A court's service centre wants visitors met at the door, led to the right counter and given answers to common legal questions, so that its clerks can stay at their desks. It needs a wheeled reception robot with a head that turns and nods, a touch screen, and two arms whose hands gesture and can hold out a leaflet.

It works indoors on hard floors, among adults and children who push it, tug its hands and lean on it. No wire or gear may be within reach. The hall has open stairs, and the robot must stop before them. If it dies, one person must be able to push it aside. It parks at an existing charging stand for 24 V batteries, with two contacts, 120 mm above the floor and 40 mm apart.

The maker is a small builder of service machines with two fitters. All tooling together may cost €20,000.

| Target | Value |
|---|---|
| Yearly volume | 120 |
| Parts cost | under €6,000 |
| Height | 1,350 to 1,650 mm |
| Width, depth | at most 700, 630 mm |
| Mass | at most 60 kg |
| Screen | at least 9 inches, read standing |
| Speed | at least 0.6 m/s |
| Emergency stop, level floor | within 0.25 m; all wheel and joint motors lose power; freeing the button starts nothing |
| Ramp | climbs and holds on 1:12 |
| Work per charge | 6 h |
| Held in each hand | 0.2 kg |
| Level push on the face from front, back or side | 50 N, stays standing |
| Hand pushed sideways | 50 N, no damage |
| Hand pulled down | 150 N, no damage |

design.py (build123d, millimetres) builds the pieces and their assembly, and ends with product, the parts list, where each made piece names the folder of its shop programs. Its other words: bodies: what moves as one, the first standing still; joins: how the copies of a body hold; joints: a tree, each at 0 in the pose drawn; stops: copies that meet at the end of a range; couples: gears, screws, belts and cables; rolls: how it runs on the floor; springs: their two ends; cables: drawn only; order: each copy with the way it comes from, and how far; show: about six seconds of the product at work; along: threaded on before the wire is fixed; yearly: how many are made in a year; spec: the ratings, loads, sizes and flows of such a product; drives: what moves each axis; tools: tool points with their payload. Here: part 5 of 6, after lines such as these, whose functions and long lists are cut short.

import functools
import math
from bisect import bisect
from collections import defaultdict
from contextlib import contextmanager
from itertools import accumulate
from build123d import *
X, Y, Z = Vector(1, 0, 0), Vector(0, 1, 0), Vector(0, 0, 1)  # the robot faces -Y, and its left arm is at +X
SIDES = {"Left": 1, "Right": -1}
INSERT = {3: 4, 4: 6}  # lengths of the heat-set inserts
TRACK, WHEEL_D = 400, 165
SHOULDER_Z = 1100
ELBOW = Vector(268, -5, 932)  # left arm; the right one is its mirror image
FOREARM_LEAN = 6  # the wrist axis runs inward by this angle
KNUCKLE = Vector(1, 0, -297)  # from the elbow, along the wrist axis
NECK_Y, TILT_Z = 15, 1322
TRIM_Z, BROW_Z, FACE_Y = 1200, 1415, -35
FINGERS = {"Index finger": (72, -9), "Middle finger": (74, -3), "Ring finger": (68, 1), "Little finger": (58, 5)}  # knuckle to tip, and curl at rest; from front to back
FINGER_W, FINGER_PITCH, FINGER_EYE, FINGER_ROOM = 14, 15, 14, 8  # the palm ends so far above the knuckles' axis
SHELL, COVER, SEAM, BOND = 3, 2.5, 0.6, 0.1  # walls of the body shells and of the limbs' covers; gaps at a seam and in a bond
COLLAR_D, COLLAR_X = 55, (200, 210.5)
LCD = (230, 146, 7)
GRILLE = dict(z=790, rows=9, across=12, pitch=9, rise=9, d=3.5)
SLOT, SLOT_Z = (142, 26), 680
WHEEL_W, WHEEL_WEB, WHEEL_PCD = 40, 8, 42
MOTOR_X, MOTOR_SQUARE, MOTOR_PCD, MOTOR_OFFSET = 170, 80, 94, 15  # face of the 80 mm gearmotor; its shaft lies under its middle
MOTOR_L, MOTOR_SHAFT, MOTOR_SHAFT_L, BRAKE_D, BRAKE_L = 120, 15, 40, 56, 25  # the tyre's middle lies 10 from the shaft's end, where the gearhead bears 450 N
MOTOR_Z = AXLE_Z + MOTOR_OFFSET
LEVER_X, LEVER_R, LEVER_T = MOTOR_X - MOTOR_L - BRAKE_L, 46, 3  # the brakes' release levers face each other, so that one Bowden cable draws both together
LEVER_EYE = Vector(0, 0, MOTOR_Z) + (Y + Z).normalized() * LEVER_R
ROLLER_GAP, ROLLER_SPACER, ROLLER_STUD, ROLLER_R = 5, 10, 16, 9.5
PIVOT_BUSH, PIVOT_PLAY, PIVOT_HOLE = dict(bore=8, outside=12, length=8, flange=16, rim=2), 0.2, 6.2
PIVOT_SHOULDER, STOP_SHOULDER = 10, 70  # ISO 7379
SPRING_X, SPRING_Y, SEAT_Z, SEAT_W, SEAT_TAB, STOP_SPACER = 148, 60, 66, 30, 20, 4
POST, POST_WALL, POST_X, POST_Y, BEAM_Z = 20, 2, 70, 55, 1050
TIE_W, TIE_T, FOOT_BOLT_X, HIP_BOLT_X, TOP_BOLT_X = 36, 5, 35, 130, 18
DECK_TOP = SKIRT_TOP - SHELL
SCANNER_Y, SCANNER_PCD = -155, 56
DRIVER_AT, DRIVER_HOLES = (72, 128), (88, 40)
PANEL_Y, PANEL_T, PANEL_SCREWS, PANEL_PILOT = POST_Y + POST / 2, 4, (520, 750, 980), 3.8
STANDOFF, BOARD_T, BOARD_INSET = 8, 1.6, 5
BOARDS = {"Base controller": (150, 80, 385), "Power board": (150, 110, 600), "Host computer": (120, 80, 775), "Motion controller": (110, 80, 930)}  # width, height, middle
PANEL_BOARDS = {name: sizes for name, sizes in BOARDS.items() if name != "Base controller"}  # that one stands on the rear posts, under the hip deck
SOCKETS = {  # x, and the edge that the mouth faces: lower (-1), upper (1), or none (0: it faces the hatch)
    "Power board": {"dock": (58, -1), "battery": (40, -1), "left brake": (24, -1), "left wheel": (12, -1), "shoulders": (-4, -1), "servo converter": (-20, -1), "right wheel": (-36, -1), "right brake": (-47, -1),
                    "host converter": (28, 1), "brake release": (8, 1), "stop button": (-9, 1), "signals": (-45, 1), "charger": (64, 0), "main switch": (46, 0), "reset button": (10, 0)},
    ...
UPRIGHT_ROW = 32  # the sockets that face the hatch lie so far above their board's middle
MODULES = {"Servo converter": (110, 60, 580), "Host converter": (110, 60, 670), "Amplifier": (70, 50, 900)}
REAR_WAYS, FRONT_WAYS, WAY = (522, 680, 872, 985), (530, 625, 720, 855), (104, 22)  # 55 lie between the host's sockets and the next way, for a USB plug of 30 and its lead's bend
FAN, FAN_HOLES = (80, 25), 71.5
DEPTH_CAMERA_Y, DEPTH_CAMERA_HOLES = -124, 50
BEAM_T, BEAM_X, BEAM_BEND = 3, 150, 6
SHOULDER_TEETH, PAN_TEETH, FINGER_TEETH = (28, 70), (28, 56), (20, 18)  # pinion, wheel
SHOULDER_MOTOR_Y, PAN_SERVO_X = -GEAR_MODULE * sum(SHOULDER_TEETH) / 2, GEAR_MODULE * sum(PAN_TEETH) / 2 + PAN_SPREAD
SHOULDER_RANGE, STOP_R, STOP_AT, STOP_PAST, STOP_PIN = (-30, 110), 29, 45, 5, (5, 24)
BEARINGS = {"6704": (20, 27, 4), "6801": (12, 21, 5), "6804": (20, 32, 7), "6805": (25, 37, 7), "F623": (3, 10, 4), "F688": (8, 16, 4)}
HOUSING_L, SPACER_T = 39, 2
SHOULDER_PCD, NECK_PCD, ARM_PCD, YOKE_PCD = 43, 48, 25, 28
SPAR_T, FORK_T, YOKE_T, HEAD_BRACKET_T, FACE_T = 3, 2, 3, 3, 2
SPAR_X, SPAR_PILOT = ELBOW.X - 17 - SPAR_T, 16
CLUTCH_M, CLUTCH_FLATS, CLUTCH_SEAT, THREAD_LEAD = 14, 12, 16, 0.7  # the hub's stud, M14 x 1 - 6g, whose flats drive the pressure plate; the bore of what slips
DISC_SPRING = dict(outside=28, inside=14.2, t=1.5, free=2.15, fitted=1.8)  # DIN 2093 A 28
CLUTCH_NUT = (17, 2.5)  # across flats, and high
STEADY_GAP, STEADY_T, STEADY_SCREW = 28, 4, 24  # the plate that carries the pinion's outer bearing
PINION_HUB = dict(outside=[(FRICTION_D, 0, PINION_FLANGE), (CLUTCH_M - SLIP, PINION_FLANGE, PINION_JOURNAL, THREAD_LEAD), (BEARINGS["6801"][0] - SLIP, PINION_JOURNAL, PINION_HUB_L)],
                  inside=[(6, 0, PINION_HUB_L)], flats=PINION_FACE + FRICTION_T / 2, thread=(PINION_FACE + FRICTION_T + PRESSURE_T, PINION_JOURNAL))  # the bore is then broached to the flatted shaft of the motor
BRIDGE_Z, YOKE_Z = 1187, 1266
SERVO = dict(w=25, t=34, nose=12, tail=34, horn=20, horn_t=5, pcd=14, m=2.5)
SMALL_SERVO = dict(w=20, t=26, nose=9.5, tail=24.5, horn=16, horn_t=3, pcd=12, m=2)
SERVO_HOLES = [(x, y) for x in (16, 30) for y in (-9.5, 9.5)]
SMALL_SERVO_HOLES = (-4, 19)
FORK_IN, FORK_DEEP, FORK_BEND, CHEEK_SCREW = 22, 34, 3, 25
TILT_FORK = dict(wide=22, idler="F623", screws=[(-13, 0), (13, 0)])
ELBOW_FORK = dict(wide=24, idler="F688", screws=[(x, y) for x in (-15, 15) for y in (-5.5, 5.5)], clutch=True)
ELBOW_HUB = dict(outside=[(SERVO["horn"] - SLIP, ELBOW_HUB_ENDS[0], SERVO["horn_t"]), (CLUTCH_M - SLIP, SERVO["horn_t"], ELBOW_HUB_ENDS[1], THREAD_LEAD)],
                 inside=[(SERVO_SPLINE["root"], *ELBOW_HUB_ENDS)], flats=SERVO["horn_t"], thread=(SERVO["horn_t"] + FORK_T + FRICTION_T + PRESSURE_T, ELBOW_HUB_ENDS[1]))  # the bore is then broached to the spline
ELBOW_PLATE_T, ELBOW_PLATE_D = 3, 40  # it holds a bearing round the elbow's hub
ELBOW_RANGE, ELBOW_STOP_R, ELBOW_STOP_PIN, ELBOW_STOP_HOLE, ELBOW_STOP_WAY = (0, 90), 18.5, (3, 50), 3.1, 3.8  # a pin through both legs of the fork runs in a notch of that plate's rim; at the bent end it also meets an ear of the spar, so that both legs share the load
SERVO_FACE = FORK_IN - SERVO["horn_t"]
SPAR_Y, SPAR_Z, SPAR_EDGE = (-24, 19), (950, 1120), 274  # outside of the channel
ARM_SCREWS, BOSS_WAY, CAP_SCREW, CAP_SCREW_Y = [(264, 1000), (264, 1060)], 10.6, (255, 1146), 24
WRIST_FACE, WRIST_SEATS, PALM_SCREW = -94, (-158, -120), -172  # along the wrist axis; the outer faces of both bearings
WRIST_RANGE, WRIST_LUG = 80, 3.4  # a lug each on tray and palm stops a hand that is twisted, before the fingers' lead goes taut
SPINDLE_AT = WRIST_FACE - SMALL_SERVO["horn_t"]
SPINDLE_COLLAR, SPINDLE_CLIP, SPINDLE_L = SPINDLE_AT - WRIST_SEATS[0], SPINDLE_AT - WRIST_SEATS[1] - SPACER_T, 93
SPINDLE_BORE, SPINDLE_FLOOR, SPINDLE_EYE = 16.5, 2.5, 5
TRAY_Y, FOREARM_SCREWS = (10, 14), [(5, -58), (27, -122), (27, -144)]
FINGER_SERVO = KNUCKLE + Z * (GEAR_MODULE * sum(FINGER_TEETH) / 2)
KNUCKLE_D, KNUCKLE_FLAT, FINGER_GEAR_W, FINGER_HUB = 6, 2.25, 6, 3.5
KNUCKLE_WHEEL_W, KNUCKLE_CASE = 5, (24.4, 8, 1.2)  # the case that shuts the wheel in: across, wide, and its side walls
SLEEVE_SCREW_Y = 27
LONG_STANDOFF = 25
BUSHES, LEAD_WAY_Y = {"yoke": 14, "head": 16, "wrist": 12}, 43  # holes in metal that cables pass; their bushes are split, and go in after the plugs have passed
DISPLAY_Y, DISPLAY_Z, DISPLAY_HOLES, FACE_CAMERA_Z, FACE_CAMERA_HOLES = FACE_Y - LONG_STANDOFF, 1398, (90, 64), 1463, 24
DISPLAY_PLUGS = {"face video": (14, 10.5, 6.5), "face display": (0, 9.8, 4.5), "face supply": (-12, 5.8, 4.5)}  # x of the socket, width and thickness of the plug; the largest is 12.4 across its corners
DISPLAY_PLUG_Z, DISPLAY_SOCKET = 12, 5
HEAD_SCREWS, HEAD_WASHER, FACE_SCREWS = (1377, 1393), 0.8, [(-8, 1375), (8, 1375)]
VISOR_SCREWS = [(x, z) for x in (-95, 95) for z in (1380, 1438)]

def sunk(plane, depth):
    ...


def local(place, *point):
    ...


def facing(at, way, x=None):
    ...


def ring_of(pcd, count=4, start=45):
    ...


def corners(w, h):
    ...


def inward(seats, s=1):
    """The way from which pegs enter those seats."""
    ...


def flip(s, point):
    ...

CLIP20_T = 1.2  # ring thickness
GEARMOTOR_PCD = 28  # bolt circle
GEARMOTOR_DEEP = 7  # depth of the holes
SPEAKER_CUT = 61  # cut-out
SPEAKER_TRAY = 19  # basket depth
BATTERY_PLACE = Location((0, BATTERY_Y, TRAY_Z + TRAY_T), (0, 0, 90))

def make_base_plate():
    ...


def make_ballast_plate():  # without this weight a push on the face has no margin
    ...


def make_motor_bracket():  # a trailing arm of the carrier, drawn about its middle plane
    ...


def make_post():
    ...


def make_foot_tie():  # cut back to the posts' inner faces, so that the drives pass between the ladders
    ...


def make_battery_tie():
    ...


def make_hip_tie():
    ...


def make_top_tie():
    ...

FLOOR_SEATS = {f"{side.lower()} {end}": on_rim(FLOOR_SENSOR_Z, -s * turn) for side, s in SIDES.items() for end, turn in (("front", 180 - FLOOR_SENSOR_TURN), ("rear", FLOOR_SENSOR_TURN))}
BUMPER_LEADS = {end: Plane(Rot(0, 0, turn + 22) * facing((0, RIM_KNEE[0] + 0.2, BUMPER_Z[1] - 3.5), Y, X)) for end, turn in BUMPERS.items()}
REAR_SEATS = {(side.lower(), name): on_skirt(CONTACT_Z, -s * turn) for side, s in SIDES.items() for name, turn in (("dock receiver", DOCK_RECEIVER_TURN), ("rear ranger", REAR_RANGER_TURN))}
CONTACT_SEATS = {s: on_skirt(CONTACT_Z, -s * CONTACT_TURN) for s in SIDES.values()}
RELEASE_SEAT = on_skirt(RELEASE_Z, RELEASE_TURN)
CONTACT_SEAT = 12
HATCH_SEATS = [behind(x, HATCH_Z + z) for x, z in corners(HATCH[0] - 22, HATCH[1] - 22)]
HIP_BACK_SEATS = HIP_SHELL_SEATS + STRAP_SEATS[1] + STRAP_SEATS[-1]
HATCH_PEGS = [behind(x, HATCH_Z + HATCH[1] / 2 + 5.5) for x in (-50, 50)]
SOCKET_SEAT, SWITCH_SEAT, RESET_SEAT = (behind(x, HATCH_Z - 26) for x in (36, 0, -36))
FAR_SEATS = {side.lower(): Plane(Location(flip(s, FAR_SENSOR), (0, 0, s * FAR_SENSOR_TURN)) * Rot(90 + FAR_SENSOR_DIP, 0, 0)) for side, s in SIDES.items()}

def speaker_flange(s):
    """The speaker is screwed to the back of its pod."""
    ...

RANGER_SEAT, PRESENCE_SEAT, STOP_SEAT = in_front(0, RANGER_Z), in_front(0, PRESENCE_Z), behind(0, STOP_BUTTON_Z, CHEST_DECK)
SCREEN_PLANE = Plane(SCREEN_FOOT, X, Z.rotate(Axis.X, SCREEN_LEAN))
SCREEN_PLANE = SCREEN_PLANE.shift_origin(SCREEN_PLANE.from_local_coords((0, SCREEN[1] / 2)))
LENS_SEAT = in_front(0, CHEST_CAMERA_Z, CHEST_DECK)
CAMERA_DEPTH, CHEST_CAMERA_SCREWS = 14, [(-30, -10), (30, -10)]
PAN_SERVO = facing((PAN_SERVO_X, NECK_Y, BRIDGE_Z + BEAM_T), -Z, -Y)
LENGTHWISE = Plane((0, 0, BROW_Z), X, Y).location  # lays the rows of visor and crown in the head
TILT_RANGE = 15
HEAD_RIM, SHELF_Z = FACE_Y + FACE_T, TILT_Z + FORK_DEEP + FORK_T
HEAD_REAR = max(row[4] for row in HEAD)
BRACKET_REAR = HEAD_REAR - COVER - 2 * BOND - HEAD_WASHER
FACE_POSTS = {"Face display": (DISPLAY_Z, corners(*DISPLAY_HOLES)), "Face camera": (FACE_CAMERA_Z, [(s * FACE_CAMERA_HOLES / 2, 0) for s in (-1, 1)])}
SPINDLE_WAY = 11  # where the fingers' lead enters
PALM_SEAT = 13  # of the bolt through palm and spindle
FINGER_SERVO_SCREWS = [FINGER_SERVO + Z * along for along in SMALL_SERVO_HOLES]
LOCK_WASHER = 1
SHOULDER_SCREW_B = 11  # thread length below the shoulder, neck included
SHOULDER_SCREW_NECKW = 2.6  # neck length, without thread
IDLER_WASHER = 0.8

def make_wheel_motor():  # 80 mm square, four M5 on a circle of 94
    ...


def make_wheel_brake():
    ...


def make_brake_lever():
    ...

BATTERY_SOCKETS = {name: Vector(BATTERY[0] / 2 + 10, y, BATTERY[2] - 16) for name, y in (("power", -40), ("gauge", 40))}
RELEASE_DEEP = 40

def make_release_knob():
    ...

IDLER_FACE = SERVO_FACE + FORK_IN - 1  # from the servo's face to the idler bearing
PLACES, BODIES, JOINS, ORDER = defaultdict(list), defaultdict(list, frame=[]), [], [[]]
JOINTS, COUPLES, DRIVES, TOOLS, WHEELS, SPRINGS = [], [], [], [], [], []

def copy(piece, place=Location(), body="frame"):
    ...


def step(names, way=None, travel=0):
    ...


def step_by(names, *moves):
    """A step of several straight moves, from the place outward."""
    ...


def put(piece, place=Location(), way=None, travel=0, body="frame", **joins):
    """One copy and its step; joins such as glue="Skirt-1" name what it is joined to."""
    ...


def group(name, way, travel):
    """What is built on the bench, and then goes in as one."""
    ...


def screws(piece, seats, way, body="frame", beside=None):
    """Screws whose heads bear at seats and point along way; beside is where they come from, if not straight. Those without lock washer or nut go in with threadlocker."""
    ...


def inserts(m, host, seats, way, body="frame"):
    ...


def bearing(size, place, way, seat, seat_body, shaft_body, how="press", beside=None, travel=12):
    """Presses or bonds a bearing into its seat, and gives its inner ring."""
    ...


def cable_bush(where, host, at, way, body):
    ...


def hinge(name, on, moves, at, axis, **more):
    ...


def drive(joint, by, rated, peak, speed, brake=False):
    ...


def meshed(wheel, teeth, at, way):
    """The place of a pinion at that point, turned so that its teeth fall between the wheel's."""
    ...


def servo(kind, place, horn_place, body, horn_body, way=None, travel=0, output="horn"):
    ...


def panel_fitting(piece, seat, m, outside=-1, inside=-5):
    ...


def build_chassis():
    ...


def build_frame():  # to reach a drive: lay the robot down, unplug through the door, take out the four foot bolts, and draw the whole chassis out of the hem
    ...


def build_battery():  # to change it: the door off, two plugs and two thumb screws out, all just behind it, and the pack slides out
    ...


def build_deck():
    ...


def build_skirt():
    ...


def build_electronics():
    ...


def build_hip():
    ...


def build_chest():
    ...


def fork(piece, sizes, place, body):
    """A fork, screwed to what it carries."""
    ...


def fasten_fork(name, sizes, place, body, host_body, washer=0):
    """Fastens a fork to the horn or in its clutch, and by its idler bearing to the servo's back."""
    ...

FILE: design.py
def build_head():
    neck, hung = Pos(0, NECK_Y), facing((0, NECK_Y, TILT_Z), -Z, X)
    yoke = put("Neck yoke", neck, Z, 20, "neck")
    cable_bush("yoke", yoke, (0, NECK_Y, YOKE_Z + YOKE_T), Z, "neck")
    screws("Cap screw M3x8", [(a, NECK_Y + b, YOKE_Z + YOKE_T) for a, b in ring_of(YOKE_PCD)], Z, "neck")
    face = facing((SERVO_FACE, NECK_Y, TILT_Z), X, -Z)
    motor = servo("Servo", face, face, "neck", "head", X, 15)
    screws("Button screw M2.5x8", [local(face, a, b, -SERVO["t"] - YOKE_T) for a, b in SERVO_HOLES], -X, "neck")
    put("Neck sleeve", neck, Z, 90, "neck")
    screws("Cap screw M3x6", [(0, NECK_Y + s * SLEEVE_SCREW_Y, YOKE_Z + YOKE_T + 3) for s in (-1, 1)], Z, "neck")
    with group("face", -Y, 120):
        bracket = put("Head bracket", neck, body="head")
        cable_bush("head", bracket, (0, NECK_Y + LEAD_WAY_Y, SHELF_Z + HEAD_BRACKET_T), Z, "head")
        for z in HEAD_SCREWS:
            put("Head washer", facing((0, NECK_Y + BRACKET_REAR, z), Y), Y, 5, "head", glue=bracket)
        carrier = fork("Servo fork", TILT_FORK, hung, "head")
        plate = put("Face plate", neck, -Y, 10, "head")
        screws("Button screw M3x6", [(x, NECK_Y + FACE_Y, z) for x, z in FACE_SCREWS], -Y, "head")
        for piece, (z, holes) in FACE_POSTS.items():
            with group(piece.lower(), -Y, 30):
                put(piece, facing((0, NECK_Y + DISPLAY_Y, z), -Y, X), body="head")
                step([copy("Long standoff", facing((a, NECK_Y + DISPLAY_Y, z + b), Y), "head") for a, b in holes], Y, 10)
            screws("Cap screw M3x6", [(a, NECK_Y + HEAD_RIM, z + b) for a, b in holes], Y, "head")
        put("Face surround", neck, -Y, 80, "head", glue=plate)
        put("Head spigot", neck, Y, 150, "head", glue=plate)
    fasten_fork(carrier, TILT_FORK, hung, "head", "neck")
    with group("visor", -Y, 80):
        frame = put("Visor frame", neck * LENGTHWISE, body="head")
        inserts(3, frame, [(x, NECK_Y + FACE_Y, z) for x, z in VISOR_SCREWS], Y, "head")
        put("Visor", neck * LENGTHWISE, -Y, 20, "head", glue=frame)
    screws("Cap screw M3x6", [(x, NECK_Y + HEAD_RIM, z) for x, z in VISOR_SCREWS], Y, "head")
    back = put("Head back", neck, Y, 150, "head")
    for side, s in SIDES.items():
        put(f"{side} ear", neck, X * s, 20, "head", glue=back)
    screws("Button screw M3x8", [(0, NECK_Y + HEAD_REAR, z) for z in HEAD_SCREWS], Y, "head")
    hinge("head tilt", "neck", "head", (0, NECK_Y, TILT_Z), X, range=[-TILT_RANGE, TILT_RANGE])
    drive("head tilt", motor, 1.5, 2, 40)  # current limited to 30 N at the chin


def wrist_of(s):
    return Location(flip(s, ELBOW), (0, s * FOREARM_LEAN, 0))


def build_hand(side, s):
    name, wrist = side.lower(), wrist_of(s)
    hand, fingers, rotor = f"{name} hand", f"{name} fingers", f"{name} finger pinion"
    at, out = lambda point: local(wrist, *flip(s, point)), Plane(wrist).x_dir * s
    up = Plane(wrist).z_dir
    palm = put(f"{side} palm", wrist, body=hand)
    inserts(3, palm, [at((0, -PALM_SEAT - INSERT[3], PALM_SCREW))], -Y, hand)
    index = facing(at(KNUCKLE - Y * 1.5 * FINGER_PITCH), Y * s, Z)
    face = at(FINGER_SERVO - Y * SMALL_SERVO["t"] / 2)
    pinion_place = meshed(index, FINGER_TEETH, face - Y * SMALL_SERVO["horn_t"], -Y)
    with group(f"{name} finger servo", -out, 35):
        motor = servo("Small servo", facing(face, -Y, up), pinion_place * Pos(0, 0, -SMALL_SERVO["horn_t"]), hand, rotor)
        pinion = put("Finger pinion", pinion_place, -Y, 10, rotor)
        screws("Cap screw M2x12", [local(pinion_place, a, b, FINGER_HUB + FINGER_GEAR_W) for a, b in ring_of(SMALL_SERVO["pcd"])], -Y, rotor)
    screws("Cap screw M2x6", [at(p + X * (SMALL_SERVO["w"] / 2 + 3)) for p in FINGER_SERVO_SCREWS], out, hand)
    put(f"{side} palm cover", wrist, -out, 15, hand)
    screws("Cap screw M2x6", [at(p - X * (SMALL_SERVO["w"] / 2 + 3)) for p in FINGER_SERVO_SCREWS], -out, hand)
    wheel = put("Knuckle wheel", index * Pos(0, 0, -KNUCKLE_WHEEL_W / 2), -up, 25, fingers)
    put("Knuckle case", facing(index.position, Y * s, up), -up, 25, hand, glue=palm)
    four = [put(piece, Pos(0, k * FINGER_PITCH) * index, -up, 25, fingers) for k, piece in enumerate(FINGERS)]
    put("Knuckle shaft", facing(at(KNUCKLE), Y * s, Z), Y, 75, fingers, glue=[*four, wheel])
    put(f"{side} thumb", wrist, -Y, 25, hand, glue=palm)
    hinge(fingers, hand, fingers, at(KNUCKLE), Y * s, range=[0, 70], after={f"{name} elbow": 60})  # by the hip the controller keeps fingers and wrist at rest
    hinge(rotor, hand, rotor, at(FINGER_SERVO), Y * s)
    COUPLES.append({"follows": rotor, "drive": fingers, "ratio": -FINGER_TEETH[1] / FINGER_TEETH[0], "between": [pinion, wheel]})
    drive(fingers, motor, 0.3, 0.4, 70)  # current limited to 6 N at the tips
    TOOLS.append({"on": palm, "at": list(at(KNUCKLE)), "payload_kg": 0.2})


def build_arm(side, s):
    name, out, wrist, elbow = side.lower(), X * s, wrist_of(s), flip(s, ELBOW)
    arm, forearm, hand = f"{name} upper arm", f"{name} forearm", f"{name} hand"
    at, up, across = lambda *point: local(wrist, *flip(s, point)), Plane(wrist).z_dir, Plane(wrist).x_dir * s
    hung = facing(elbow, Z, out)
    put("Shoulder collar", facing((s * COLLAR_X[0], 0, SHOULDER_Z), out), out, 60, arm, glue=f"Shoulder shaft-{list(SIDES).index(side) + 1}")
    with group(f"{name} arm", out, 40):
        spar = put(f"{side} arm spar", body=arm)
        face = facing(elbow + out * SERVO_FACE, out, Z)
        elbow_motor = servo("Servo", face, face, arm, forearm, out, 15, "spline")
        screws("Button screw M2.5x8", [local(face, a, b, -SERVO["t"] - SPAR_T) for a, b in SERVO_HOLES], -out, arm)
        with group(f"{name} elbow plate", out, 12):
            plate = put("Elbow plate", facing(local(face, 0, 0, ELBOW_PLATE_T * (s < 0)), X, Z), body=arm)  # its notch lies in front on both arms
            ring = bearing("6704", face * Pos(0, 0, 0.3), out, plate, arm, forearm)
        screws("Button screw M2.5x8", [local(face, a, b, ELBOW_PLATE_T) for a, b in SERVO_HOLES[:2]], out, arm)
        put("Elbow hub", face, out, 12, forearm, glue=ring)  # retaining compound
        put("Elbow cover", hung, out, 50, arm)
        screws("Button screw M2.5x10", [local(face, a, b, ELBOW_PLATE_T + 1.5) for a, b in SERVO_HOLES[2:]], out, arm)
        with group(f"{name} forearm", -Z, 50):
            tray = put(f"{side} forearm tray", wrist, body=forearm)
            inserts(3, tray, [elbow + Vector(x, y, -FORK_DEEP - FORK_T) for x, y in ELBOW_FORK["screws"]], Z, forearm)
            carrier = fork("Elbow fork", ELBOW_FORK, hung, forearm)
            upper = bearing("6804", facing(at(0, 0, WRIST_SEATS[1]), -up), up, tray, forearm, hand, "glue", beside=-Y * 50)
            face = facing(at(0, 0, WRIST_FACE), -up, across)
            spindle = facing(at(0, 0, SPINDLE_AT), -up, Y)
            with group(f"{name} wrist spindle", -up, 70):  # the spindle stands on the anvil, and a sleeve presses the lower bearing's inner ring down to the collar
                shaft = put("Wrist spindle", spindle, body=hand, glue=upper)
                lower = bearing("6804", wrist * Pos(0, 0, WRIST_SEATS[0]), up, tray, forearm, hand, "glue", travel=SPINDLE_COLLAR + 5)
                JOINS.append([lower, shaft, "press"])
            step_by([copy("Bearing spacer", spindle * Pos(0, 0, SPINDLE_CLIP), hand)], up * (SPINDLE_CLIP + SPACER_T + 0.5), -Y * 40)
            clip = copy("Circlip 20", spindle * Pos(0, 0, SPINDLE_CLIP - CLIP20_T), hand)
            step_by([clip], up * (SPINDLE_CLIP + 1), -Y * 40)
            JOINS.append([clip, shaft, "snap"])
            cable_bush("wrist", shaft, local(spindle, -10, 0, SPINDLE_WAY), -Y, hand)
            wrist_motor = servo("Small servo", face, spindle * Pos(0, 0, -SMALL_SERVO["horn_t"]), forearm, hand, -Y, 30)
            screws("Cap screw M2x5", [local(spindle, a, b, SPINDLE_FLOOR) for a, b in ring_of(SMALL_SERVO["pcd"])], -up, hand)
            screws("Cap screw M2x8", [at(x, TRAY_Y[1], WRIST_FACE + SMALL_SERVO["t"] / 2) for x in SMALL_SERVO_HOLES], Y, forearm)  # last, where the spindle has put the servo
            with group(hand, -up, 35):
                build_hand(side, s)
            screws("Cap screw M3x30", [at(0, PALM_SEAT, PALM_SCREW)], Y, hand)
        put("Elbow pin", facing((s * SPAR_X, ELBOW.Y, ELBOW.Z), -out), -out, 15, arm, press=spar)
        fasten_fork(carrier, ELBOW_FORK, hung, forearm, arm, IDLER_WASHER)
        put("Elbow stop pin", facing(elbow - Z * ELBOW_STOP_R - out * ELBOW_STOP_PIN[1] / 2, out), out, ELBOW_STOP_PIN[1] + 5, forearm)
        for way in (-X, X):
            put("Elbow cheek", facing(elbow, Z, way), way, 15, forearm)
            screws("Cap screw M2x4", [elbow + way * (FORK_IN + FORK_T + 2) - Z * CHEEK_SCREW], way, forearm)
        with group(f"{name} forearm front", -Y, 50):
            inserts(3, put(f"{side} forearm front", body=forearm), [at(x, TRAY_Y[0], z) for x, z in FOREARM_SCREWS], Y, forearm)
        put(f"{side} forearm back", Location(), Y, 50, forearm)
        screws("Cap screw M3x10", [at(x, TRAY_Y[1] + 2, z) for x, z in FOREARM_SCREWS], Y, forearm)
        put(f"{side} elbow ring", Location(), Z, 190, arm)
    screws("Cap screw M4x10", [(s * (SPAR_X + SPAR_T), a, SHOULDER_Z + b) for a, b in ring_of(ARM_PCD, start=STOP_AT)], out, arm)
    with group(f"{name} upper arm front", -Y, 80):
        inserts(3, put(f"{side} upper arm front", body=arm), [(s * x, SPAR_Y[1] - SPAR_T, z) for x, z in ARM_SCREWS] + [(s * CAP_SCREW[0], CAP_SCREW_Y, CAP_SCREW[1])], Y, arm)
    put(f"{side} upper arm back", Location(), Y, 70, arm)
    screws("Cap screw M3x12", [(s * x, SPAR_Y[1] + 4, z) for x, z in ARM_SCREWS], Y, arm)
    screws("Cap screw M3x8", [(s * CAP_SCREW[0], CAP_SCREW_Y + 4, CAP_SCREW[1])], Y, arm)
    hinge(f"{name} elbow", arm, forearm, elbow, -X, range=list(ELBOW_RANGE))  # the servo turns without end, and takes its zero anew on the straight stop at each start and after an overload
    hinge(f"{name} wrist", forearm, hand, elbow, up * s, range=[-WRIST_RANGE, WRIST_RANGE], after={f"{name} elbow": 60})
    drive(f"{name} elbow", elbow_motor, 3, 4, 60)  # current limited to 14 N at the hand; at 90 degrees the forearm's cover stays 12 from the ring
    drive(f"{name} wrist", wrist_motor, 0.5, 1, 90)


def close_back():  # last but for the battery, when all leads are plugged in
    with group("hip back", Y, 120):
        frame = put("Hatch frame")
        for seat in HATCH_SEATS:
            inserts(3, frame, [sunk(seat, SHELL + 0.2)], seat.z_dir)
        put("Hip back", Location(), -inward(HATCH_PEGS), 40, glue=frame)
    for seat in HIP_BACK_SEATS:
        screws("Button screw M4x10", [sunk(seat, -BOND / 2)], seat.z_dir)
    with group("hatch", Y, 60):
        put("Hatch")
        panel_fitting("Main switch", SWITCH_SEAT, 19)
        panel_fitting("Charging socket", SOCKET_SEAT, 12)
        panel_fitting("Reset button", RESET_SEAT, 16)
    for seat in HATCH_SEATS:
        screws("Button screw M3x6", [sunk(seat, 0.8)], seat.z_dir)


build_chassis()
build_frame()
build_deck()
build_electronics()
build_skirt()
build_hip()
build_chest()
build_head()
for arm_side, arm_sign in SIDES.items():
    build_arm(arm_side, arm_sign)
close_back()
build_battery()


# ---------------------------------------------------------------- wiring, all
CABLES = []
SOCKET_Y, MODULE_Y = PANEL_Y + PANEL_T + STANDOFF + BOARD_T + 4, -PANEL_Y - PANEL_T - 12
UPRIGHT_SOCKET = 12  # height of the sockets that face the hatch
LAYER = 2.6  # leads from above and from below pass a slot so far off its middle
PLUGGED = {"Power board": 8, "Base controller": 5, "Host computer": 0, "Motion controller": 6}  # how far a lead reaches into its socket


def cable(name, d, colour, *way, bend=4):
    """A cable along straight runs, with bends of so many diameters where they fit. A body's name among the points says what carries those after it."""
    body, points = "frame", []
    for item in way:
        if isinstance(item, str):
            body = item
        else:
            points.append((body, Vector(item)))
    legs = [b - a for (_, a), (_, b) in zip(points, points[1:])]
    turns = [0, *(math.tan(math.radians(a.get_angle(b)) / 2) for a, b in zip(legs, legs[1:])), 0]
    through = [(*points[0], legs[0])]
    for k, (body, corner) in enumerate(points[1:-1], 1):
        radius = min(max(bend * d, 8 / turns[k]), legs[k - 1].length / (turns[k - 1] + turns[k]), legs[k].length / (turns[k] + turns[k + 1]))
        a, b = legs[k - 1].normalized(), legs[k].normalized()
        middle = corner + (b - a).normalized() * radius * (math.hypot(1, turns[k]) - 1)
        through += [(body, corner - a * radius * turns[k], a), (body, middle, a + b), (body, corner + b * radius * turns[k], b)]
    through.append((*points[-1], legs[-1]))
    through = [p for p, q in zip(through, through[1:]) if (q[1] - p[1]).length > 0.3] + through[-1:]
    CABLES.append({"name": name, "d": d, "finish": f"{colour} rubber", "through": [[on, [round(v, 2) for v in at], [round(v, 4) for v in along.normalized()]] for on, at, along in through]})


def mouth(board, socket_name):
    (x, edge), (_, h, z) = SOCKETS[board][socket_name], BOARDS[board]
    y = SOCKET_Y if board in PANEL_BOARDS else SOCKET_Y - PANEL_T
    return Vector(x, y, z + edge * (h / 2 - PLUGGED[board])) if edge else Vector(x, y - 4 + UPRIGHT_SOCKET, z + UPRIGHT_ROW)


def through_panel(start, ways, edge, lane):
    """From a socket through the near half of its panel's next slot, to a lane between the panels."""
    z = min((z for z in ways if (z - start.Z) * edge > 0), key=lambda z: abs(z - start.Z)) - LAYER * edge
    return [start, Vector(start.X, start.Y, z), Vector(start.X, lane, z)]


def from_board(board, socket_name, lane):
    return through_panel(mouth(board, socket_name), REAR_WAYS, SOCKETS[board][socket_name][1], lane)


def to_board(board, socket_name, lane):
    return from_board(board, socket_name, lane)[::-1]


def from_module(name, x, edge, lane):
    _, h, z = MODULES[name]
    return through_panel(Vector(x, MODULE_Y, z + edge * h / 2), FRONT_WAYS, edge, lane)


def wire_power():
    power, low = "Power board", DECK_TOP + 13
    plug, inlet = local(BATTERY_PLACE, *BATTERY_SOCKETS["power"]), mouth(power, "battery")
    for s, colour in ((1, "red"), (-1, "black")):  # 4 mm2 each, as is the bond
        cable("battery", 4.5, colour, *(p + X * 3.6 * s for p in (plug, plug + Y * 24, plug + (0, 24, 36), Vector(plug.X, 20, plug.Z + 36), *to_board(power, "battery", 20))))
    cable("frame bond", 4.5, "green", inlet + (-3.6, 4.7, 0), inlet + (-3.6, 12, -24), (HIP_BOLT_X, inlet.Y + 12, inlet.Z - 24), (HIP_BOLT_X, POST_Y, 520), (HIP_BOLT_X, POST_Y, DECK_TOP + 6))
    for s, seat in CONTACT_SEATS.items():
        start, turn = mouth(power, "dock") + X * 2 * s, sunk(seat, 45)
        cable("dock", 2.4, "red" if s > 0 else "black", start, (start.X, start.Y, 520), (74 + 2 * s, 88, 500), (74 + 2 * s, 88, 460), (96 + 2 * s, 96, 435), (96 + 2 * s, 96, 112 + 2 * s), (turn.X, 190, 112 + 2 * s), turn, sunk(seat, CONTACT_SEAT + 4))
    eye, knob = lambda x: LEVER_EYE + X * x, lambda up, deep: RELEASE_SEAT.from_local_coords((0, -up, -deep))
    cable("brake release sheath", 5, "black", "carrier", eye(-LEVER_X), eye(-50), "frame", (-70, 170, LEVER_EYE.Z), knob(-2, 95), knob(-2, RELEASE_DEEP), bend=10)
    cable("brake release wire", 1.5, "grey", "carrier", eye(-LEVER_X), eye(LEVER_X + 2))
    cable("brake release", 3, "yellow", *from_board(power, "brake release", 12), (8, 12, 440), (knob(4, 75).X, 28, 440), knob(4, 75), knob(4, RELEASE_DEEP))
    for name, d, seat, deep, z in (("charger", 4, SOCKET_SEAT, 21, 513), ("main switch", 4, SWITCH_SEAT, 31, 520), ("reset button", 3, RESET_SEAT, 27, 527)):  # loops of 250 let the hatch come off and hang aside
        turn, end = sunk(seat, 50), mouth(power, name)
        cable(name, d, "red", sunk(seat, deep), turn, (turn.X, turn.Y, z), (turn.X - 60, turn.Y, z), (turn.X - 60, 122, z), (end.X, 122, z), (end.X, 122, end.Z), end)
    cable("stop button", 5, "yellow", STOP_SEAT.from_local_coords((0, -19, -39)), STOP_SEAT.from_local_coords((0, -55, -39)), (-6, 27, 1085), (-17, 27, 1040), (-17, 27, 730), (-9, 27, 705), *to_board(power, "stop button", 27))  # four cores
    signals = mouth("Base controller", "power board")
    cable("power signals", 5, "grey", *from_board(power, "signals", 30), (-45, 30, 600), (signals.X - 6, 30, 540), (signals.X, 30, 450), (signals.X, signals.Y, 450), signals)
    cable("servo converter", 5, "red", *from_board(power, "servo converter", 0)[:2], *from_module("Servo converter", -22, -1, 0)[1::-1])
    cable("host converter", 4, "red", *from_board(power, "host converter", 0), *from_module("Host converter", 28, -1, -40)[::-1])
    cable("shoulder supply", 4, "red", *from_board(power, "shoulders", 46), (-4, 46, 570), (-30, 46, 640), *to_board("Motion controller", "shoulders", 46))
    cable("servo supply", 5, "red", *from_module("Servo converter", 22, -1, -44), (22, -44, 560), (9, 38, 640), (9, 38, 740), (-15, 38, 800), (-15, 38, REAR_WAYS[2] + LAYER), *to_board("Motion controller", "servos", 38)[1:])
    for side, s in SIDES.items():
        wheel, face, top = f"{side.lower()} wheel", DRIVER_AT[1] - 25, MOTOR_Z + MOTOR_SQUARE / 2
        supply, command, brake = mouth(power, wheel), mouth("Base controller", wheel), s * (MOTOR_X - MOTOR_L - BRAKE_L / 2)
        cable("wheel supply", 5, "red", supply, *[(supply.X, SOCKET_Y, 522)] * (s > 0), (s * 38, SOCKET_Y, low), (s * 38, face, low))
        cable("wheel command", 4, "grey", command, (command.X, command.Y, low), (command.X, face, low))
        cable("wheel motor", 7, "black", (s * 92, face, low), (s * 92, 15, low), (s * 92, 15, 330), (s * 150, 15, 260), "carrier", (s * 92, 15, 190), (s * 92, 15, top))  # its bow takes up the carrier's travel
        cable("wheel brake", 3, "black", *from_board(power, f"{side.lower()} brake", 0), (mouth(power, f"{side.lower()} brake").X, 0, 470), (s * 84, 0, 400), (s * 84, 0, 330), (s * 140, 0, 260),
              "carrier", (s * 84, 0, 190), (s * 84, 0, top + 3), (brake, 0, top + 3), (brake, 0, MOTOR_Z + BRAKE_D / 2))


def wire_sensors():
    base, gauge = "Base controller", local(BATTERY_PLACE, *BATTERY_SOCKETS["gauge"])
    down = lambda name, far: [mouth(base, name), mouth(base, name) - Z * far]
    rise = lambda name, lane: [Vector(mouth(base, name).X, lane, 445), Vector(*tuple(mouth(base, name))[:2], 445), mouth(base, name)]
    cable("battery gauge", 3, "grey", *down("battery", 50), gauge + (0, 24, 45), gauge + Y * 24, gauge)
    for (side, name), seat in REAR_SEATS.items():
        turn = sunk(seat, 55)
        lane = turn.X + 22 * SIDES[side.title()]
        cable(name, 3, "grey", *down(f"{side} {name}", 30), (lane, 130, 300), (lane, 130, turn.Z - 10), turn, sunk(seat, 22))
    for side, seat in FAR_SEATS.items():
        way = rise(f"{side} far floor sensor", -34)
        cable("floor sensor", 3, "grey", sunk(seat, 20), sunk(seat, 40), (way[0].X, -88, FRONT_WAYS[2] + 4), (way[0].X, -34, FRONT_WAYS[2] + 4), *way)
    for place, seat in FLOOR_SEATS.items():
        turn = sunk(seat, 45)
        way = [*down(f"{place} floor sensor", 25), (turn.X, 80, 290), (turn.X, turn.Y, 200)] if turn.Y < 0 else [*down(f"{place} floor sensor", 50), (turn.X, turn.Y, 240)]
        cable("floor sensor", 3, "grey", *way, turn, sunk(seat, 20))
    for end, seat in BUMPER_LEADS.items():
        turn = sunk(seat, 38)
        way = [(110, 80, 262), (110, -100, 180), turn + Z * 50] if turn.Y < 0 else [turn + Z * 160]
        cable("bumper", 3, "grey", *down(f"{end} bumper", 72), *way, turn, seat.origin)
    cable("ranger", 3, "grey", sunk(RANGER_SEAT, 22), sunk(RANGER_SEAT, 75), (13, -52, 1022), (13, -30, 960), *rise("ranger", -30))
    cable("presence sensor", 3, "grey", sunk(PRESENCE_SEAT, 24), sunk(PRESENCE_SEAT, 39), (-5, -100, FRONT_WAYS[3]), (-5, -30, FRONT_WAYS[3]), (-6, -30, 480), *rise("presence sensor", -30))


def wire_host():
    host, base = "Host computer", "Base controller"
    cable("host supply", 4, "red", *from_module("Host converter", -38, 1, -20), *to_board(host, "supply", 20))
    for x, colour in ((28, "red"), (32, "black")):
        cable("fan", 1.5, colour, (x, MODULE_Y, 700), (x, MODULE_Y, GRILLE["z"] - FAN[0] / 2))
    link = mouth(base, "host")
    cable("base link", 3, "grey", *from_board(host, "base", 32), (38, 32, 620), (link.X, 32, 560), (link.X, 32, 450), (link.X, link.Y, 450), link)
    cable("motion link", 3, "grey", mouth(host, "motion"), mouth("Motion controller", "host"))
    cable("scanner", 4, "black", (0, SCANNER_Y + 38, DECK_TOP + 9), (0, -20, DECK_TOP + 9), *to_board(host, "scanner", -20))
    cable("scanner supply", 2.5, "red", *from_module("Host converter", 6, -1, -40), (6, -40, DECK_TOP + 9), (6, SCANNER_Y + 37.5, DECK_TOP + 9))
    cable("depth camera", 4, "black", (0, DEPTH_CAMERA_Y, SLOT_Z), (0, -106, SLOT_Z), (0, -106, FRONT_WAYS[2]), (-19, -45, FRONT_WAYS[2]), *to_board(host, "depth camera", 0))
    lens = lambda deep: LENS_SEAT.from_local_coords((0, -11, -CAMERA_DEPTH - deep))
    cable("chest camera", 3.5, "black", lens(8), lens(30), (0, -22, lens(30).Z), *to_board(host, "chest camera", -22))
    screen = lambda x: [SCREEN_PLANE.from_local_coords((x, 0, -deep)) for deep in (LCD[2], 50)]
    cable("screen", 4, "black", *screen(-19), (-19, -4, 1135), (-19, -4, 930), *to_board(host, "screen", -4))
    cable("screen video", 3.5, "black", *screen(19), (19, -4, 1135), (19, -4, REAR_WAYS[2] - LAYER), *to_board(host, "screen video", -4)[1:])
    cable("screen supply", 2.5, "red", *screen(-8), (-3, -6, 1135), (-3, -14, 1000), (2, -14, 780), *from_module("Host converter", 4, 1, -14)[::-1])
    _, _, z = MODULES["Amplifier"]
    cable("sound", 4, "grey", *from_board(host, "sound", 8), (19, 8, 760), (22, -38, 810), (22, -38, FRONT_WAYS[3]), (10, -76, FRONT_WAYS[3]), (10, -76, z - 15))
    cable("amplifier supply", 4, "red", *from_module("Host converter", 18, 1, -48), (18, -48, 770), (-12, -48, 820), (-12, -48, FRONT_WAYS[3]), (-12, -76, FRONT_WAYS[3]), (-12, -76, z - 15))
    for s in SIDES.values():
        tag = lambda up: speaker_flange(s).from_local_coords((0, up, -SPEAKER_TRAY - 1.3))
        cable("speaker", 2.5, "black", (s * 15, -76, z), (s * 62, -76, z), (s * 62, -76, 660), tag(50), tag(SPEAKER_CUT / 2 - 0.8))


def wire_head():
    motion, back, foot = "Motion controller", NECK_Y + DISPLAY_Y, BRIDGE_Z - 35
    tail = PAN_SERVO * Pos(SERVO["tail"] - 4, 0, -SERVO["t"] / 2)
    cable("pan servo", 2.5, "black", tail.position, local(tail, 18, 0, 0), local(tail, 18, 0, 60), (32, -12, 1115), (32, -12, 920), (25, -12, 900), *to_board(motion, "pan", -12))
    cable("tilt servo", 2.5, "black", *from_board(motion, "tilt", 12), (6, 12, 1080), (1, 12, foot), "neck", (1, 12, TILT_Z - SERVO["tail"] + 4))
    for name, d, colour, start, x, y in (("face display", 4, "black", [*from_board("Host computer", "head", 12), (-34, 12, 930), (-33, 12, 1005)], 0, 18),
                                         ("face video", 3.5, "black", [*from_board("Host computer", "face video", 20), (-25.5, 20, 900), (-3, 20, 950), (-3, 20, 1005), (4, 21, 1060)], 3.9, 16.2),
                                         ("face supply", 2.5, "red", [*from_module("Host converter", -30, 1, -8), (-32, -7, 1005), (-29, -7, 1020), (-22.5, -3, 1030), (-21, 4, 1042), (-8, 6, 1075)], -3.7, 16.5)):
        plug = Vector(DISPLAY_PLUGS[name][0], back + DISPLAY_SOCKET, DISPLAY_Z + DISPLAY_PLUG_Z)
        cable(name, d, colour, *start, (x, y, foot - 40), "neck", (x, y, YOKE_Z + 8), (x, NECK_Y + LEAD_WAY_Y, 1312), "head", (x, NECK_Y + LEAD_WAY_Y, plug.Z), *[plug + Y * 25] * (plug.X != x), plug)
    cable("face camera", 3, "black", "head", (0, back, 1435), (0, back + 18, 1435), (0, back + 18, FACE_CAMERA_Z), (0, back, FACE_CAMERA_Z))

def wire_arm(name, s):
    motion, arm, forearm, hand = "Motion controller", f"{name} upper arm", f"{name} forearm", f"{name} hand"
    elbow, wrist = lambda *point: flip(s, ELBOW + Vector(point)), lambda *point: local(wrist_of(s), *flip(s, point))
    plug = Vector(s * (BEAM_X - BEAM_T - 115), SHOULDER_MOTOR_Y, SHOULDER_Z - s * 7.2)
    cable("shoulder motor", 4, "black", plug, plug - X * s * 20, (s * 10, -12, 1068), *to_board(motion, f"{name} motor", -12))
    cable("shoulder encoder", 2.5, "grey", (s * (BEAM_X - HOUSING_L - 9), 0, 1123), (s * 94, 0, 1123), (s * 83, 10, 1107), (s * 39, 18, 1108), *to_board(motion, f"{name} encoder", 18))
    socket_z, middle = SERVO["tail"] - 4, SERVO_FACE - SERVO["t"] / 2
    cable("arm bus", 3, "black", *from_board(motion, f"{name} arm", 4), (s * 26, 0, SHOULDER_Z), arm, (s * 277, 0, SHOULDER_Z), (s * 277, 0, 1000), elbow(middle + 2, 0, 50), elbow(middle + 2, 0, socket_z))
    leg, tail, level = FORK_IN + 0.9, SMALL_SERVO["tail"] - 4, WRIST_FACE + SMALL_SERVO["t"] / 2
    # Both leads are flat ribbons of three cores of 0.34 mm2, drawn round
    cable("wrist lead", 1.5, "black", arm, elbow(middle + 2, 3.5, socket_z), elbow(middle + 2, 3.5, 42), elbow(7, 16, 42), elbow(7, 16, -13), elbow(-8, 16, -13), forearm, elbow(-10, 16, 3), elbow(-leg, 14, 3), elbow(-leg, 14, -38),
          wrist(-20, -15, -58), wrist(-8, -14, -67), wrist(27, -14, -67), wrist(31, 2, -68), wrist(31, 2, level), wrist(tail, 2, level))
    hole = SPINDLE_AT - SPINDLE_WAY
    cable("finger lead", 1.5, "black", forearm, wrist(tail, -2, level), wrist(29, -2, level), wrist(29, -17, level - 8), wrist(14, -14, hole), hand, wrist(0, -14, hole), wrist(0, 0, hole), wrist(5, 0, PALM_SCREW), wrist(0, 0, PALM_SCREW - 25), wrist(0, 0, FINGER_SERVO.Z + tail))


wire_power()
wire_sensors()
wire_host()
wire_head()
for arm_side, arm_sign in SIDES.items():
    wire_arm(arm_side.lower(), arm_sign)

# ---------------------------------------------------------------- what each piece is
WHITE, SILVER, BLACK = "white paint", "silver paint", "black paint"
MADE = {
    ("mild steel S235", "black paint"): ["Base plate", "Ballast plate", "Post", "Foot tie", "Battery tie", "Hip tie", "Top tie", "Motor bracket", "Cross tube", "Spring seat"],
    ("mild steel S235", "zinc steel"): ["Pivot lug", "Castor bridge", "Battery tray", "Battery strap", "Pinion steady", "Neck bridge", "Neck yoke", "Elbow plate"],
    ("structural steel S355", "zinc steel"): ["Shoulder beam", "Servo fork", "Elbow fork"],
    ("aluminium 5052-H32", "aluminium"): ["Hip deck", "Rear panel", "Front panel", "Face plate", "Head bracket", "Left arm spar", "Right arm spar"],
    ("aluminium 6061-T6", "aluminium"): ["Wheel hub", "Shoulder housing", "Neck housing", "Shoulder shaft", "Neck shaft", "Bearing spacer", "Wrist spindle"],
    ("steel C45", "blackened steel"): ["Shoulder wheel", "Shoulder pinion", "Pinion hub", "Pan wheel", "Pan pinion", "Finger pinion", "Knuckle wheel"],
    ("stainless steel 303", "stainless steel"): ["Knuckle shaft", "Elbow pin"],
    ("spring steel", "blackened steel"): ["Wheel spring", "Pressure plate"],
    ("phosphor bronze", "bronze, brass-coloured"): ["Friction ring", "Elbow hub"],
    ("acetal (POM)", "white plastic"): ["Spring cap"],
    ("brass C360", "nickel"): ["Charging contact"],
    ("foam", "black foam"): ["Battery pad", "Tray pad"],
    ("FR4", "green plastic"): ["Power board", "Base controller", "Motion controller"],
    ("ABS", WHITE): ["Skirt", "Trim ring", "Hip front", "Hip back", "Chest shell", "Head back"],
    ("ABS", SILVER): ["Chest deck"],
    ("ABS", "black plastic"): ["Under-rim"],
    ("acrylic", "#14181c plastic"): ["Hip band", "Slot window", "Visor"],  # smoked, and clear to infrared
    ("PA12", WHITE): ["Hatch", "Battery door", "Face surround", *(f"{side} {piece}" for side in SIDES for piece in ("upper arm front", "upper arm back", "forearm front", "forearm back"))],
    ("PA12", "#d5dae2 paint"): [*FINGERS, "Knuckle case", *(f"{side} {piece}" for side in SIDES for piece in ("palm", "palm cover", "thumb"))],
    ("PA12", SILVER): ["Neck collar", "Screen bezel", "Left shoulder trim", "Right shoulder trim", "Shoulder collar", "Elbow cover", "Elbow cheek"],
    ("PA12", BLACK): ["Castor guard", "Neck sleeve", "Left ear", "Right ear", "Left elbow ring", "Right elbow ring"],
    ("PA12", "grey plastic"): ["Door frame", "Contact block", "Hip bracket", "Front hip bracket", "Hatch frame", "Camera cradle", "Camera seat", "Head spigot", "Visor frame", *(f"{side} {piece}" for side in SIDES for piece in ("seam strap", "waist tab", "speaker pod", "chest bracket", "deck lug", "forearm tray"))],
}
PITCH = {2: 0.4, 2.5: 0.45, 3: 0.5, 4: 0.7, 5: 0.8, 6: 1, 12: 1, 14: 1, 16: 1, 19: 1, 22: 1.5}


def thread(m, points, way, length, male=False):
    return [{"male": male, "d": m, "pitch": PITCH[m], "from": list(Vector(p)), "to": list(Vector(p) + way * length)} for p in points]


def sold(name, material, finish, grams, *threads, **more):
    return {"bought": name, "material": material, "finish": finish, "grams": grams, **({"threads": sum(threads, [])} if threads else {}), **more}


def panel_thread(m):
    return thread(m, [(0, 0, 0)], -Z, 12, male=True)


WHEEL_MOTOR = "brushless gear motor 80 mm, 24 V, 60 W, 3.8 A, 30:1, 100 rpm, 5 N m, Hall sensors, 15 mm shaft for 450 N radial, spring-applied brake 0.1 N m, 24 V 6 W, with hand release lever"
SHOULDER_MOTOR = "planetary gear motor 36 mm, 24 V, 60 rpm, 3 N m, encoder"
SPEAKER, STOP_BUTTON = "full-range loudspeaker 66 x 66 x 33, 4 ohm, 5 W", "emergency stop button 22 mm, 40 mm head, twist release, 2 NC"
BUS_SERVO = "bus servo 46 x 25 x 34, 12 V, steel gears 345:1, 3 N m rated, 5.9 N m stall, 12 bit sensor"
SMALL_BUS_SERVO = "bus servo 34 x 20 x 26, 12 V, metal gears 288:1, 0.5 N m rated, 1 N m stall, 12 bit sensor"
CASTOR, DRIVE_WHEEL = "twin-wheel swivel castor, top plate 60 x 60, 50 x 18 rubber, 60 kg", f"drive wheel {WHEEL_D} x {WHEEL_W}, rubber tyre on an aluminium rim, four bolts"
ROLLER, ENCODER = "ball transfer unit, 19 mm steel ball, 50 kg, M6 stud", "magnetic encoder ring and reader 30, bore 20, absolute 12 bit, 3.3 V"
BOUGHT = {
    "Wheel motor": sold(WHEEL_MOTOR, "aluminium and steel", "#27408b paint", 2050, thread(5, [(x + MOTOR_OFFSET, y, 0) for x, y in ring_of(MOTOR_PCD)], -Z, 12)),
    "Wheel motor shaft": sold(WHEEL_MOTOR, "steel C45", "steel", 108, thread(5, [(0, 0, MOTOR_SHAFT_L)], -Z, 12)),
    "Wheel brake": sold(WHEEL_MOTOR, "steel and copper", "black paint", 320),
    "Brake lever": sold(WHEEL_MOTOR, "steel", "zinc steel", 27),
    "Release knob": sold("pull knob M16 with key lock, twist-locks when drawn, 15 stroke, with Bowden cable and NC contact 24 V 2 A", "steel and plastic", "black plastic", 55, panel_thread(16)),
    "Wheel key": sold("parallel key DIN 6885 A 5 x 5 x 25", "steel C45", "steel", 4.7),
    "Shaft key": sold("parallel key DIN 6885 A 5 x 5 x 12", "steel C45", "steel", 2),
    "Hub washer": sold("shaft end washer 5.3 x 22 x 2", "steel", "zinc steel", 5.6),
    "Idler washer": sold("large washer ISO 7093, 3.2 x 9 x 0.8", "steel", "zinc steel", 0.35),
    "Steady spacer": sold(f"spacer sleeve 4.3 x 10 x {STEADY_GAP}", "steel", "zinc steel", 14),
    "Roller spacer": sold("spacer sleeve 6.4 x 20 x 10", "steel", "blackened steel", 22),
    "Stop spacer": sold(f"spacer sleeve 6.4 x 16 x {STOP_SPACER}", "steel", "zinc steel", 5.3),
    "Pivot bush": sold("flanged sintered bush {bore} x {outside} x {length}, flange {flange} x {rim}".format(**PIVOT_BUSH), "sintered bronze SINT-A50, oil-soaked", "bronze, brass-coloured", 4.5),
    "Clinch nut M5": {"bought": "CLINCH M5"},
    "Countersunk screw M4x8": {"bought": "ISO10642 M4x8"},
    "Thumb screw M5x10": sold("knurled thumb screw DIN 464, M5 x 10", "steel", "zinc steel", 16, thread(5, [(0, 0, 0)], -Z, 10, male=True)),
    "Slot grommet": sold("nylon grommet strip for 4 mm sheet, 235 long", "PA6", "black plastic", 1.7),
    "Bumper": sold("self-adhesive safety edge 11 x 9, 850 long, with 8k2 end resistor", "rubber", "black rubber", 95),
    "Head washer": sold("self-adhesive nylon washer 3.2 x 8 x 0.8", "PA6", "white plastic", 0.04),
    "Wheel rim": sold(DRIVE_WHEEL, "aluminium", "aluminium", 470),
    "Wheel tyre": sold(DRIVE_WHEEL, "rubber", "black rubber", 280),
    "Castor plate": sold(CASTOR, "zinc steel", "zinc steel", 86),
    "Castor fork": sold(CASTOR, "zinc steel", "blackened steel", 140),
    "Castor wheel": sold(CASTOR, "rubber", "black rubber", 33),
    **{name: sold(f"shoulder screw 8 x {length}, M6, ISO 7379, 12.9", "alloy steel 12.9", "blackened steel", grams, thread(6, [(0, 0, -SHOULDER_SCREW_NECKW)], -Z, SHOULDER_SCREW_B - SHOULDER_SCREW_NECKW, male=True))
       for name, length, grams in (("Pivot screw", PIVOT_SHOULDER, 11.1), ("Stop screw", STOP_SHOULDER, 35))},
    "Roller cup": sold(ROLLER, "steel", "blackened steel", 60, thread(6, [(0, 0, 0)], Z, ROLLER_STUD, male=True)),
    "Roller ball": sold(ROLLER, "bearing steel", "steel", 28),
    "Battery": sold("lithium battery pack 24 V 15 Ah, 40 A, with 40 A fuse, protection board, thermistor and serial fuel gauge", "cells in a plastic case", "blue plastic", 3000),
    "Laser scanner": sold("laser scanner 360 degrees, 25 m, 5 V 2.5 W", "plastic", "black plastic", 190, thread(3, [(x, y, 0) for x, y in ring_of(SCANNER_PCD)], Z, 7)),
    "Wheel driver": sold("brushless motor driver 24 V, 10 A peak, Hall inputs, electric braking", "aluminium", "black anodised aluminium", 150),
    **{name: sold(f"hexagon pillar M3 x {length}, stud 5 long", "brass", "brass", grams, thread(3, [(0, 0, 0)], -Z, 5, male=True), thread(3, [(0, 0, length)], -Z, 6)) for name, length, grams in (("Standoff", STANDOFF, 1.7), ("Long standoff", LONG_STANDOFF, 5.5))},
    "Host computer": sold("single-board computer, quad-core 1.8 GHz, 2 GB, wireless, two video outputs, 12 V 18 W with its USB loads", "FR4", "green plastic", 120),
    "Servo converter": sold("dc converter 24 V to 12 V, 10 A", "aluminium", "aluminium", 240),
    "Host converter": sold("dc converter 24 V to 12 V 5 A and 5 V 5 A", "aluminium", "aluminium", 220),
    "Amplifier": sold("class D audio amplifier module 12 V, 2 x 5 W", "FR4", "blue plastic", 40),
    "Fan": sold("fan 80 x 25, 12 V 1.5 W", "PBT", "black plastic", 80),
    "Depth camera": sold("depth camera, USB, 5 V 2.5 W", "plastic", "black plastic", 90, thread(3, [(s * DEPTH_CAMERA_HOLES / 2, 0, 0) for s in (-1, 1)], Z, 7)),
    "Speaker frame": sold(SPEAKER, "zinc steel", "zinc steel", 88),
    "Speaker magnet": sold(SPEAKER, "hard ferrite", "black ferrite", 47),
    "Speaker cone": sold(SPEAKER, "paper", "black paper", 2.2, flexible=True),
    "Speaker terminals": sold(SPEAKER, "tinned brass on fibre board", "tin", 0.5),
    "Ranger": sold("ultrasonic ranging sensor M16, 5 V, 1.5 m", "plastic", "grey plastic", 12, panel_thread(16)),
    "Presence sensor": sold("infrared presence sensor M22, 5 V, 2 m", "plastic", "black plastic", 14, panel_thread(22)),
    "Floor sensor": sold("time-of-flight distance sensor M12, 5 V, 2 m, 4 degree beam, 50 Hz, pulse output", "plastic", "black plastic", 8, panel_thread(12)),
    "Dock receiver": sold("infrared beacon receiver M16, 5 V, 38 kHz", "plastic", "black plastic", 9, panel_thread(16)),
    "Reset button": sold("momentary push button 16 mm, 24 V 2 A", "stainless steel", "stainless steel", 15, panel_thread(16)),
    "Stop button body": sold(STOP_BUTTON, "pa6", "black plastic", 14, thread(22, [(0, 0, -13)], Z, 12.5, male=True)),
    "Stop button head": sold(STOP_BUTTON, "pa6", "red plastic", 14),
    "Stop button nut": sold(STOP_BUTTON, "pa6", "grey plastic", 4, thread(22, [(0, 0, -8)], Z, 6)),
    "Stop button contacts": sold(STOP_BUTTON, "pa6", "grey plastic", 28),
    "Main switch": sold("latching push switch 19 mm, 24 V 10 A", "stainless steel", "stainless steel", 25, panel_thread(19)),
    "Charging socket": sold("dc panel socket 5.5 x 2.1, M12, 5 A", "brass", "nickel", 8, panel_thread(12)),
    "Shoulder gearbox": sold(SHOULDER_MOTOR, "steel and zinc", "steel", 181.7, thread(3, [(x, y, 0) for x, y in ring_of(GEARMOTOR_PCD)], -Z, GEARMOTOR_DEEP)),
    "Shoulder motor": sold(SHOULDER_MOTOR, "zinc steel", "grey zinc steel", 227),
    "Shoulder motor shaft": sold(SHOULDER_MOTOR, "steel C45", "steel", 11),
    "Set screw": {"bought": "ISO4026 M4x6"},
    "Stop pin": sold("hardened dowel pin ISO 8734, 5 m6 x 24", "bearing steel", "steel", 3.7),
    "Elbow stop pin": sold("hardened dowel pin ISO 8734, 3 m6 x 50", "bearing steel", "steel", 2.8),
    "Disc spring": sold("disc spring DIN 2093 A, {outside} x {inside} x {t}, 2840 N, {free} mm free".format(**DISC_SPRING), "spring steel 51CrV4", "phosphated, dark grey", 5.4),
    "Clutch nut": sold("thin hex nut M14x1, 17 across flats, 2.5 high, with thread lock", "steel", "zinc steel", 1.8, thread(CLUTCH_M, [(0, 0, 0)], Z, CLUTCH_NUT[1])),
    "Pan pin": sold("hardened dowel pin ISO 8734, 4 m6 x 16", "bearing steel", "steel", 1.6),
    "Lock screw M5x10": sold("socket cap screw M5 x 10 with captive lock washer", "steel", "zinc steel", 3.8, thread(5, [(0, 0, 0)], -Z, 10 - LOCK_WASHER, male=True)),
    "Lock nut M6": {"bought": "ISO7040 M6"},
    "Circlip 20": sold("shaft circlip DIN 471 20 x 1.2, groove 19 x 1.3", "spring steel", "blackened spring steel", 1.3),
    "Circlip 25": sold("shaft circlip DIN 471 25 x 1.2, groove 23.9 x 1.3", "spring steel", "blackened spring steel", 1.8),
    "Encoder ring": sold(ENCODER, "bonded ferrite on steel", "black plastic", 12),
    "Encoder reader": sold(ENCODER, "plastic", "black plastic", 6),
    "Servo": sold(BUS_SERVO, "aluminium and steel", "black anodised aluminium", 78, thread(3, [(0, 0, -IDLER_FACE)], Z, 8), thread(2.5, [(x, y, 0) for x, y in SERVO_HOLES], -Z, 6), thread(2.5, [(x, y, -SERVO["t"]) for x, y in SERVO_HOLES], Z, 6)),
    "Servo horn": sold(BUS_SERVO, "aluminium", "aluminium", 4, thread(2.5, [(x, y, SERVO["horn_t"]) for x, y in ring_of(SERVO["pcd"])], -Z, 4.8)),
    "Servo spline": sold(BUS_SERVO, "steel", "steel", 2),
    "Small servo": sold(SMALL_BUS_SERVO, "plastic and steel", "black plastic", 22, *(thread(2, [(x, s * SMALL_SERVO["w"] / 2, -SMALL_SERVO["t"] / 2) for x in SMALL_SERVO_HOLES], -Y * s, 5) for s in (-1, 1))),
    "Small servo horn": sold(SMALL_BUS_SERVO, "aluminium", "aluminium", 2, thread(2, [(x, y, SMALL_SERVO["horn_t"]) for x, y in ring_of(SMALL_SERVO["pcd"])], -Z, 2.8)),
    "Chest camera": sold("camera module 2 MP with microphone array, USB, 5 V 1 W", "FR4", "black plastic", 15),
    "Touch screen": sold("capacitive touch display 10.1 inch, HDMI, USB touch, 5 V 4 W", "glass", "#1c2026 plastic", 420),
    "Face display": sold("display 7 inch, micro HDMI (type D), USB hub and supply on JST PH sockets, with its leads, 5 V 2.5 W", "glass", "black plastic", 170, thread(3, [(x, y, 0) for x, y in corners(*DISPLAY_HOLES)], Z, 5.5)),
    "Face camera": sold("camera module 2 MP, USB, 5 V 0.8 W", "plastic", "black plastic", 10, thread(3, [(s * FACE_CAMERA_HOLES / 2, 0, 0) for s in (-1, 1)], Z, 5.5)),
    **{f"Cable bush {hole}": sold(f"split nylon cable bush for a {hole} mm hole", "PA6", "black plastic", round(0.015 * hole, 1)) for hole in BUSHES.values()},
    **{f"Insert M{m}": {"bought": f"INSERT M{m}x{length}"} for m, length in INSERT.items()},
    **{f"Panel nut M{m}": sold(f"panel nut M{m} x {PITCH[m]}", "brass", "nickel", grams, thread(m, [(0, 0, 0)], Z, 3)) for m, grams in ((12, 2), (16, 2.8), (19, 3.4), (22, 4))},
    **{f"Bearing {size} {ring}": {"bought": f"BEARING {size}"} for size in ("6801", "6804", "6805") for ring in ("inner", "outer")},
    **{f"Bearing {size} {ring}": sold(f"{kind} ball bearing {size}, " + " x ".join(map(str, BEARINGS[size])), "bearing steel", "steel", grams)
       for size, kind, masses in (("F623", "flanged", (0.4, 1.4)), ("F688", "flanged", (1.1, 3.1)), ("6704", "thin-section", (2, 4))) for ring, grams in zip(("inner", "outer"), masses)},
    **{name: {"bought": f"{standard} {name.split()[-1]}"} for name in PLACES for kind, standard in (("Cap screw", "ISO4762"), ("Button screw", "ISO7380"), ("Tapping screw", "TAPPING")) if name.startswith(kind)},
}
PIECES = {name: {"folder": name.lower().replace(" ", "_").replace("-", "_"), "material": material, "finish": finish} for (material, finish), names in MADE.items() for name in names} | BOUGHT
for clutch_hub, (thread_from, thread_to) in (("Pinion hub", PINION_HUB["thread"]), ("Elbow hub", ELBOW_HUB["thread"])):
    PIECES[clutch_hub]["threads"] = thread(CLUTCH_M, [(0, 0, thread_from)], Z, thread_to - thread_from, male=True)


def copies(name, piece):
    return [place * piece for place in PLACES[name]]


if __name__ == "__main__":
    assembly = Compound(children=[
        *copies("Base plate", make_base_plate()),  # Base plate
        *copies("Ballast plate", make_ballast_plate()),  # Ballast plate
        *copies("Post", make_post()),  # Post
        *copies("Hip tie", make_hip_tie()),  # Hip tie
        *copies("Battery tie", make_battery_tie()),  # Battery tie
        *copies("Foot tie", make_foot_tie()),  # Foot tie
        *copies("Top tie", make_top_tie()),  # Top tie
        *copies("Motor bracket", make_motor_bracket()),  # Motor bracket
        *copies("Wheel motor", make_wheel_motor()),  # Wheel motor
        *copies("Wheel brake", make_wheel_brake()),  # Wheel brake
        *copies("Brake lever", make_brake_lever()),  # Brake lever
        *copies("Release knob", make_release_knob()),  # Release knob
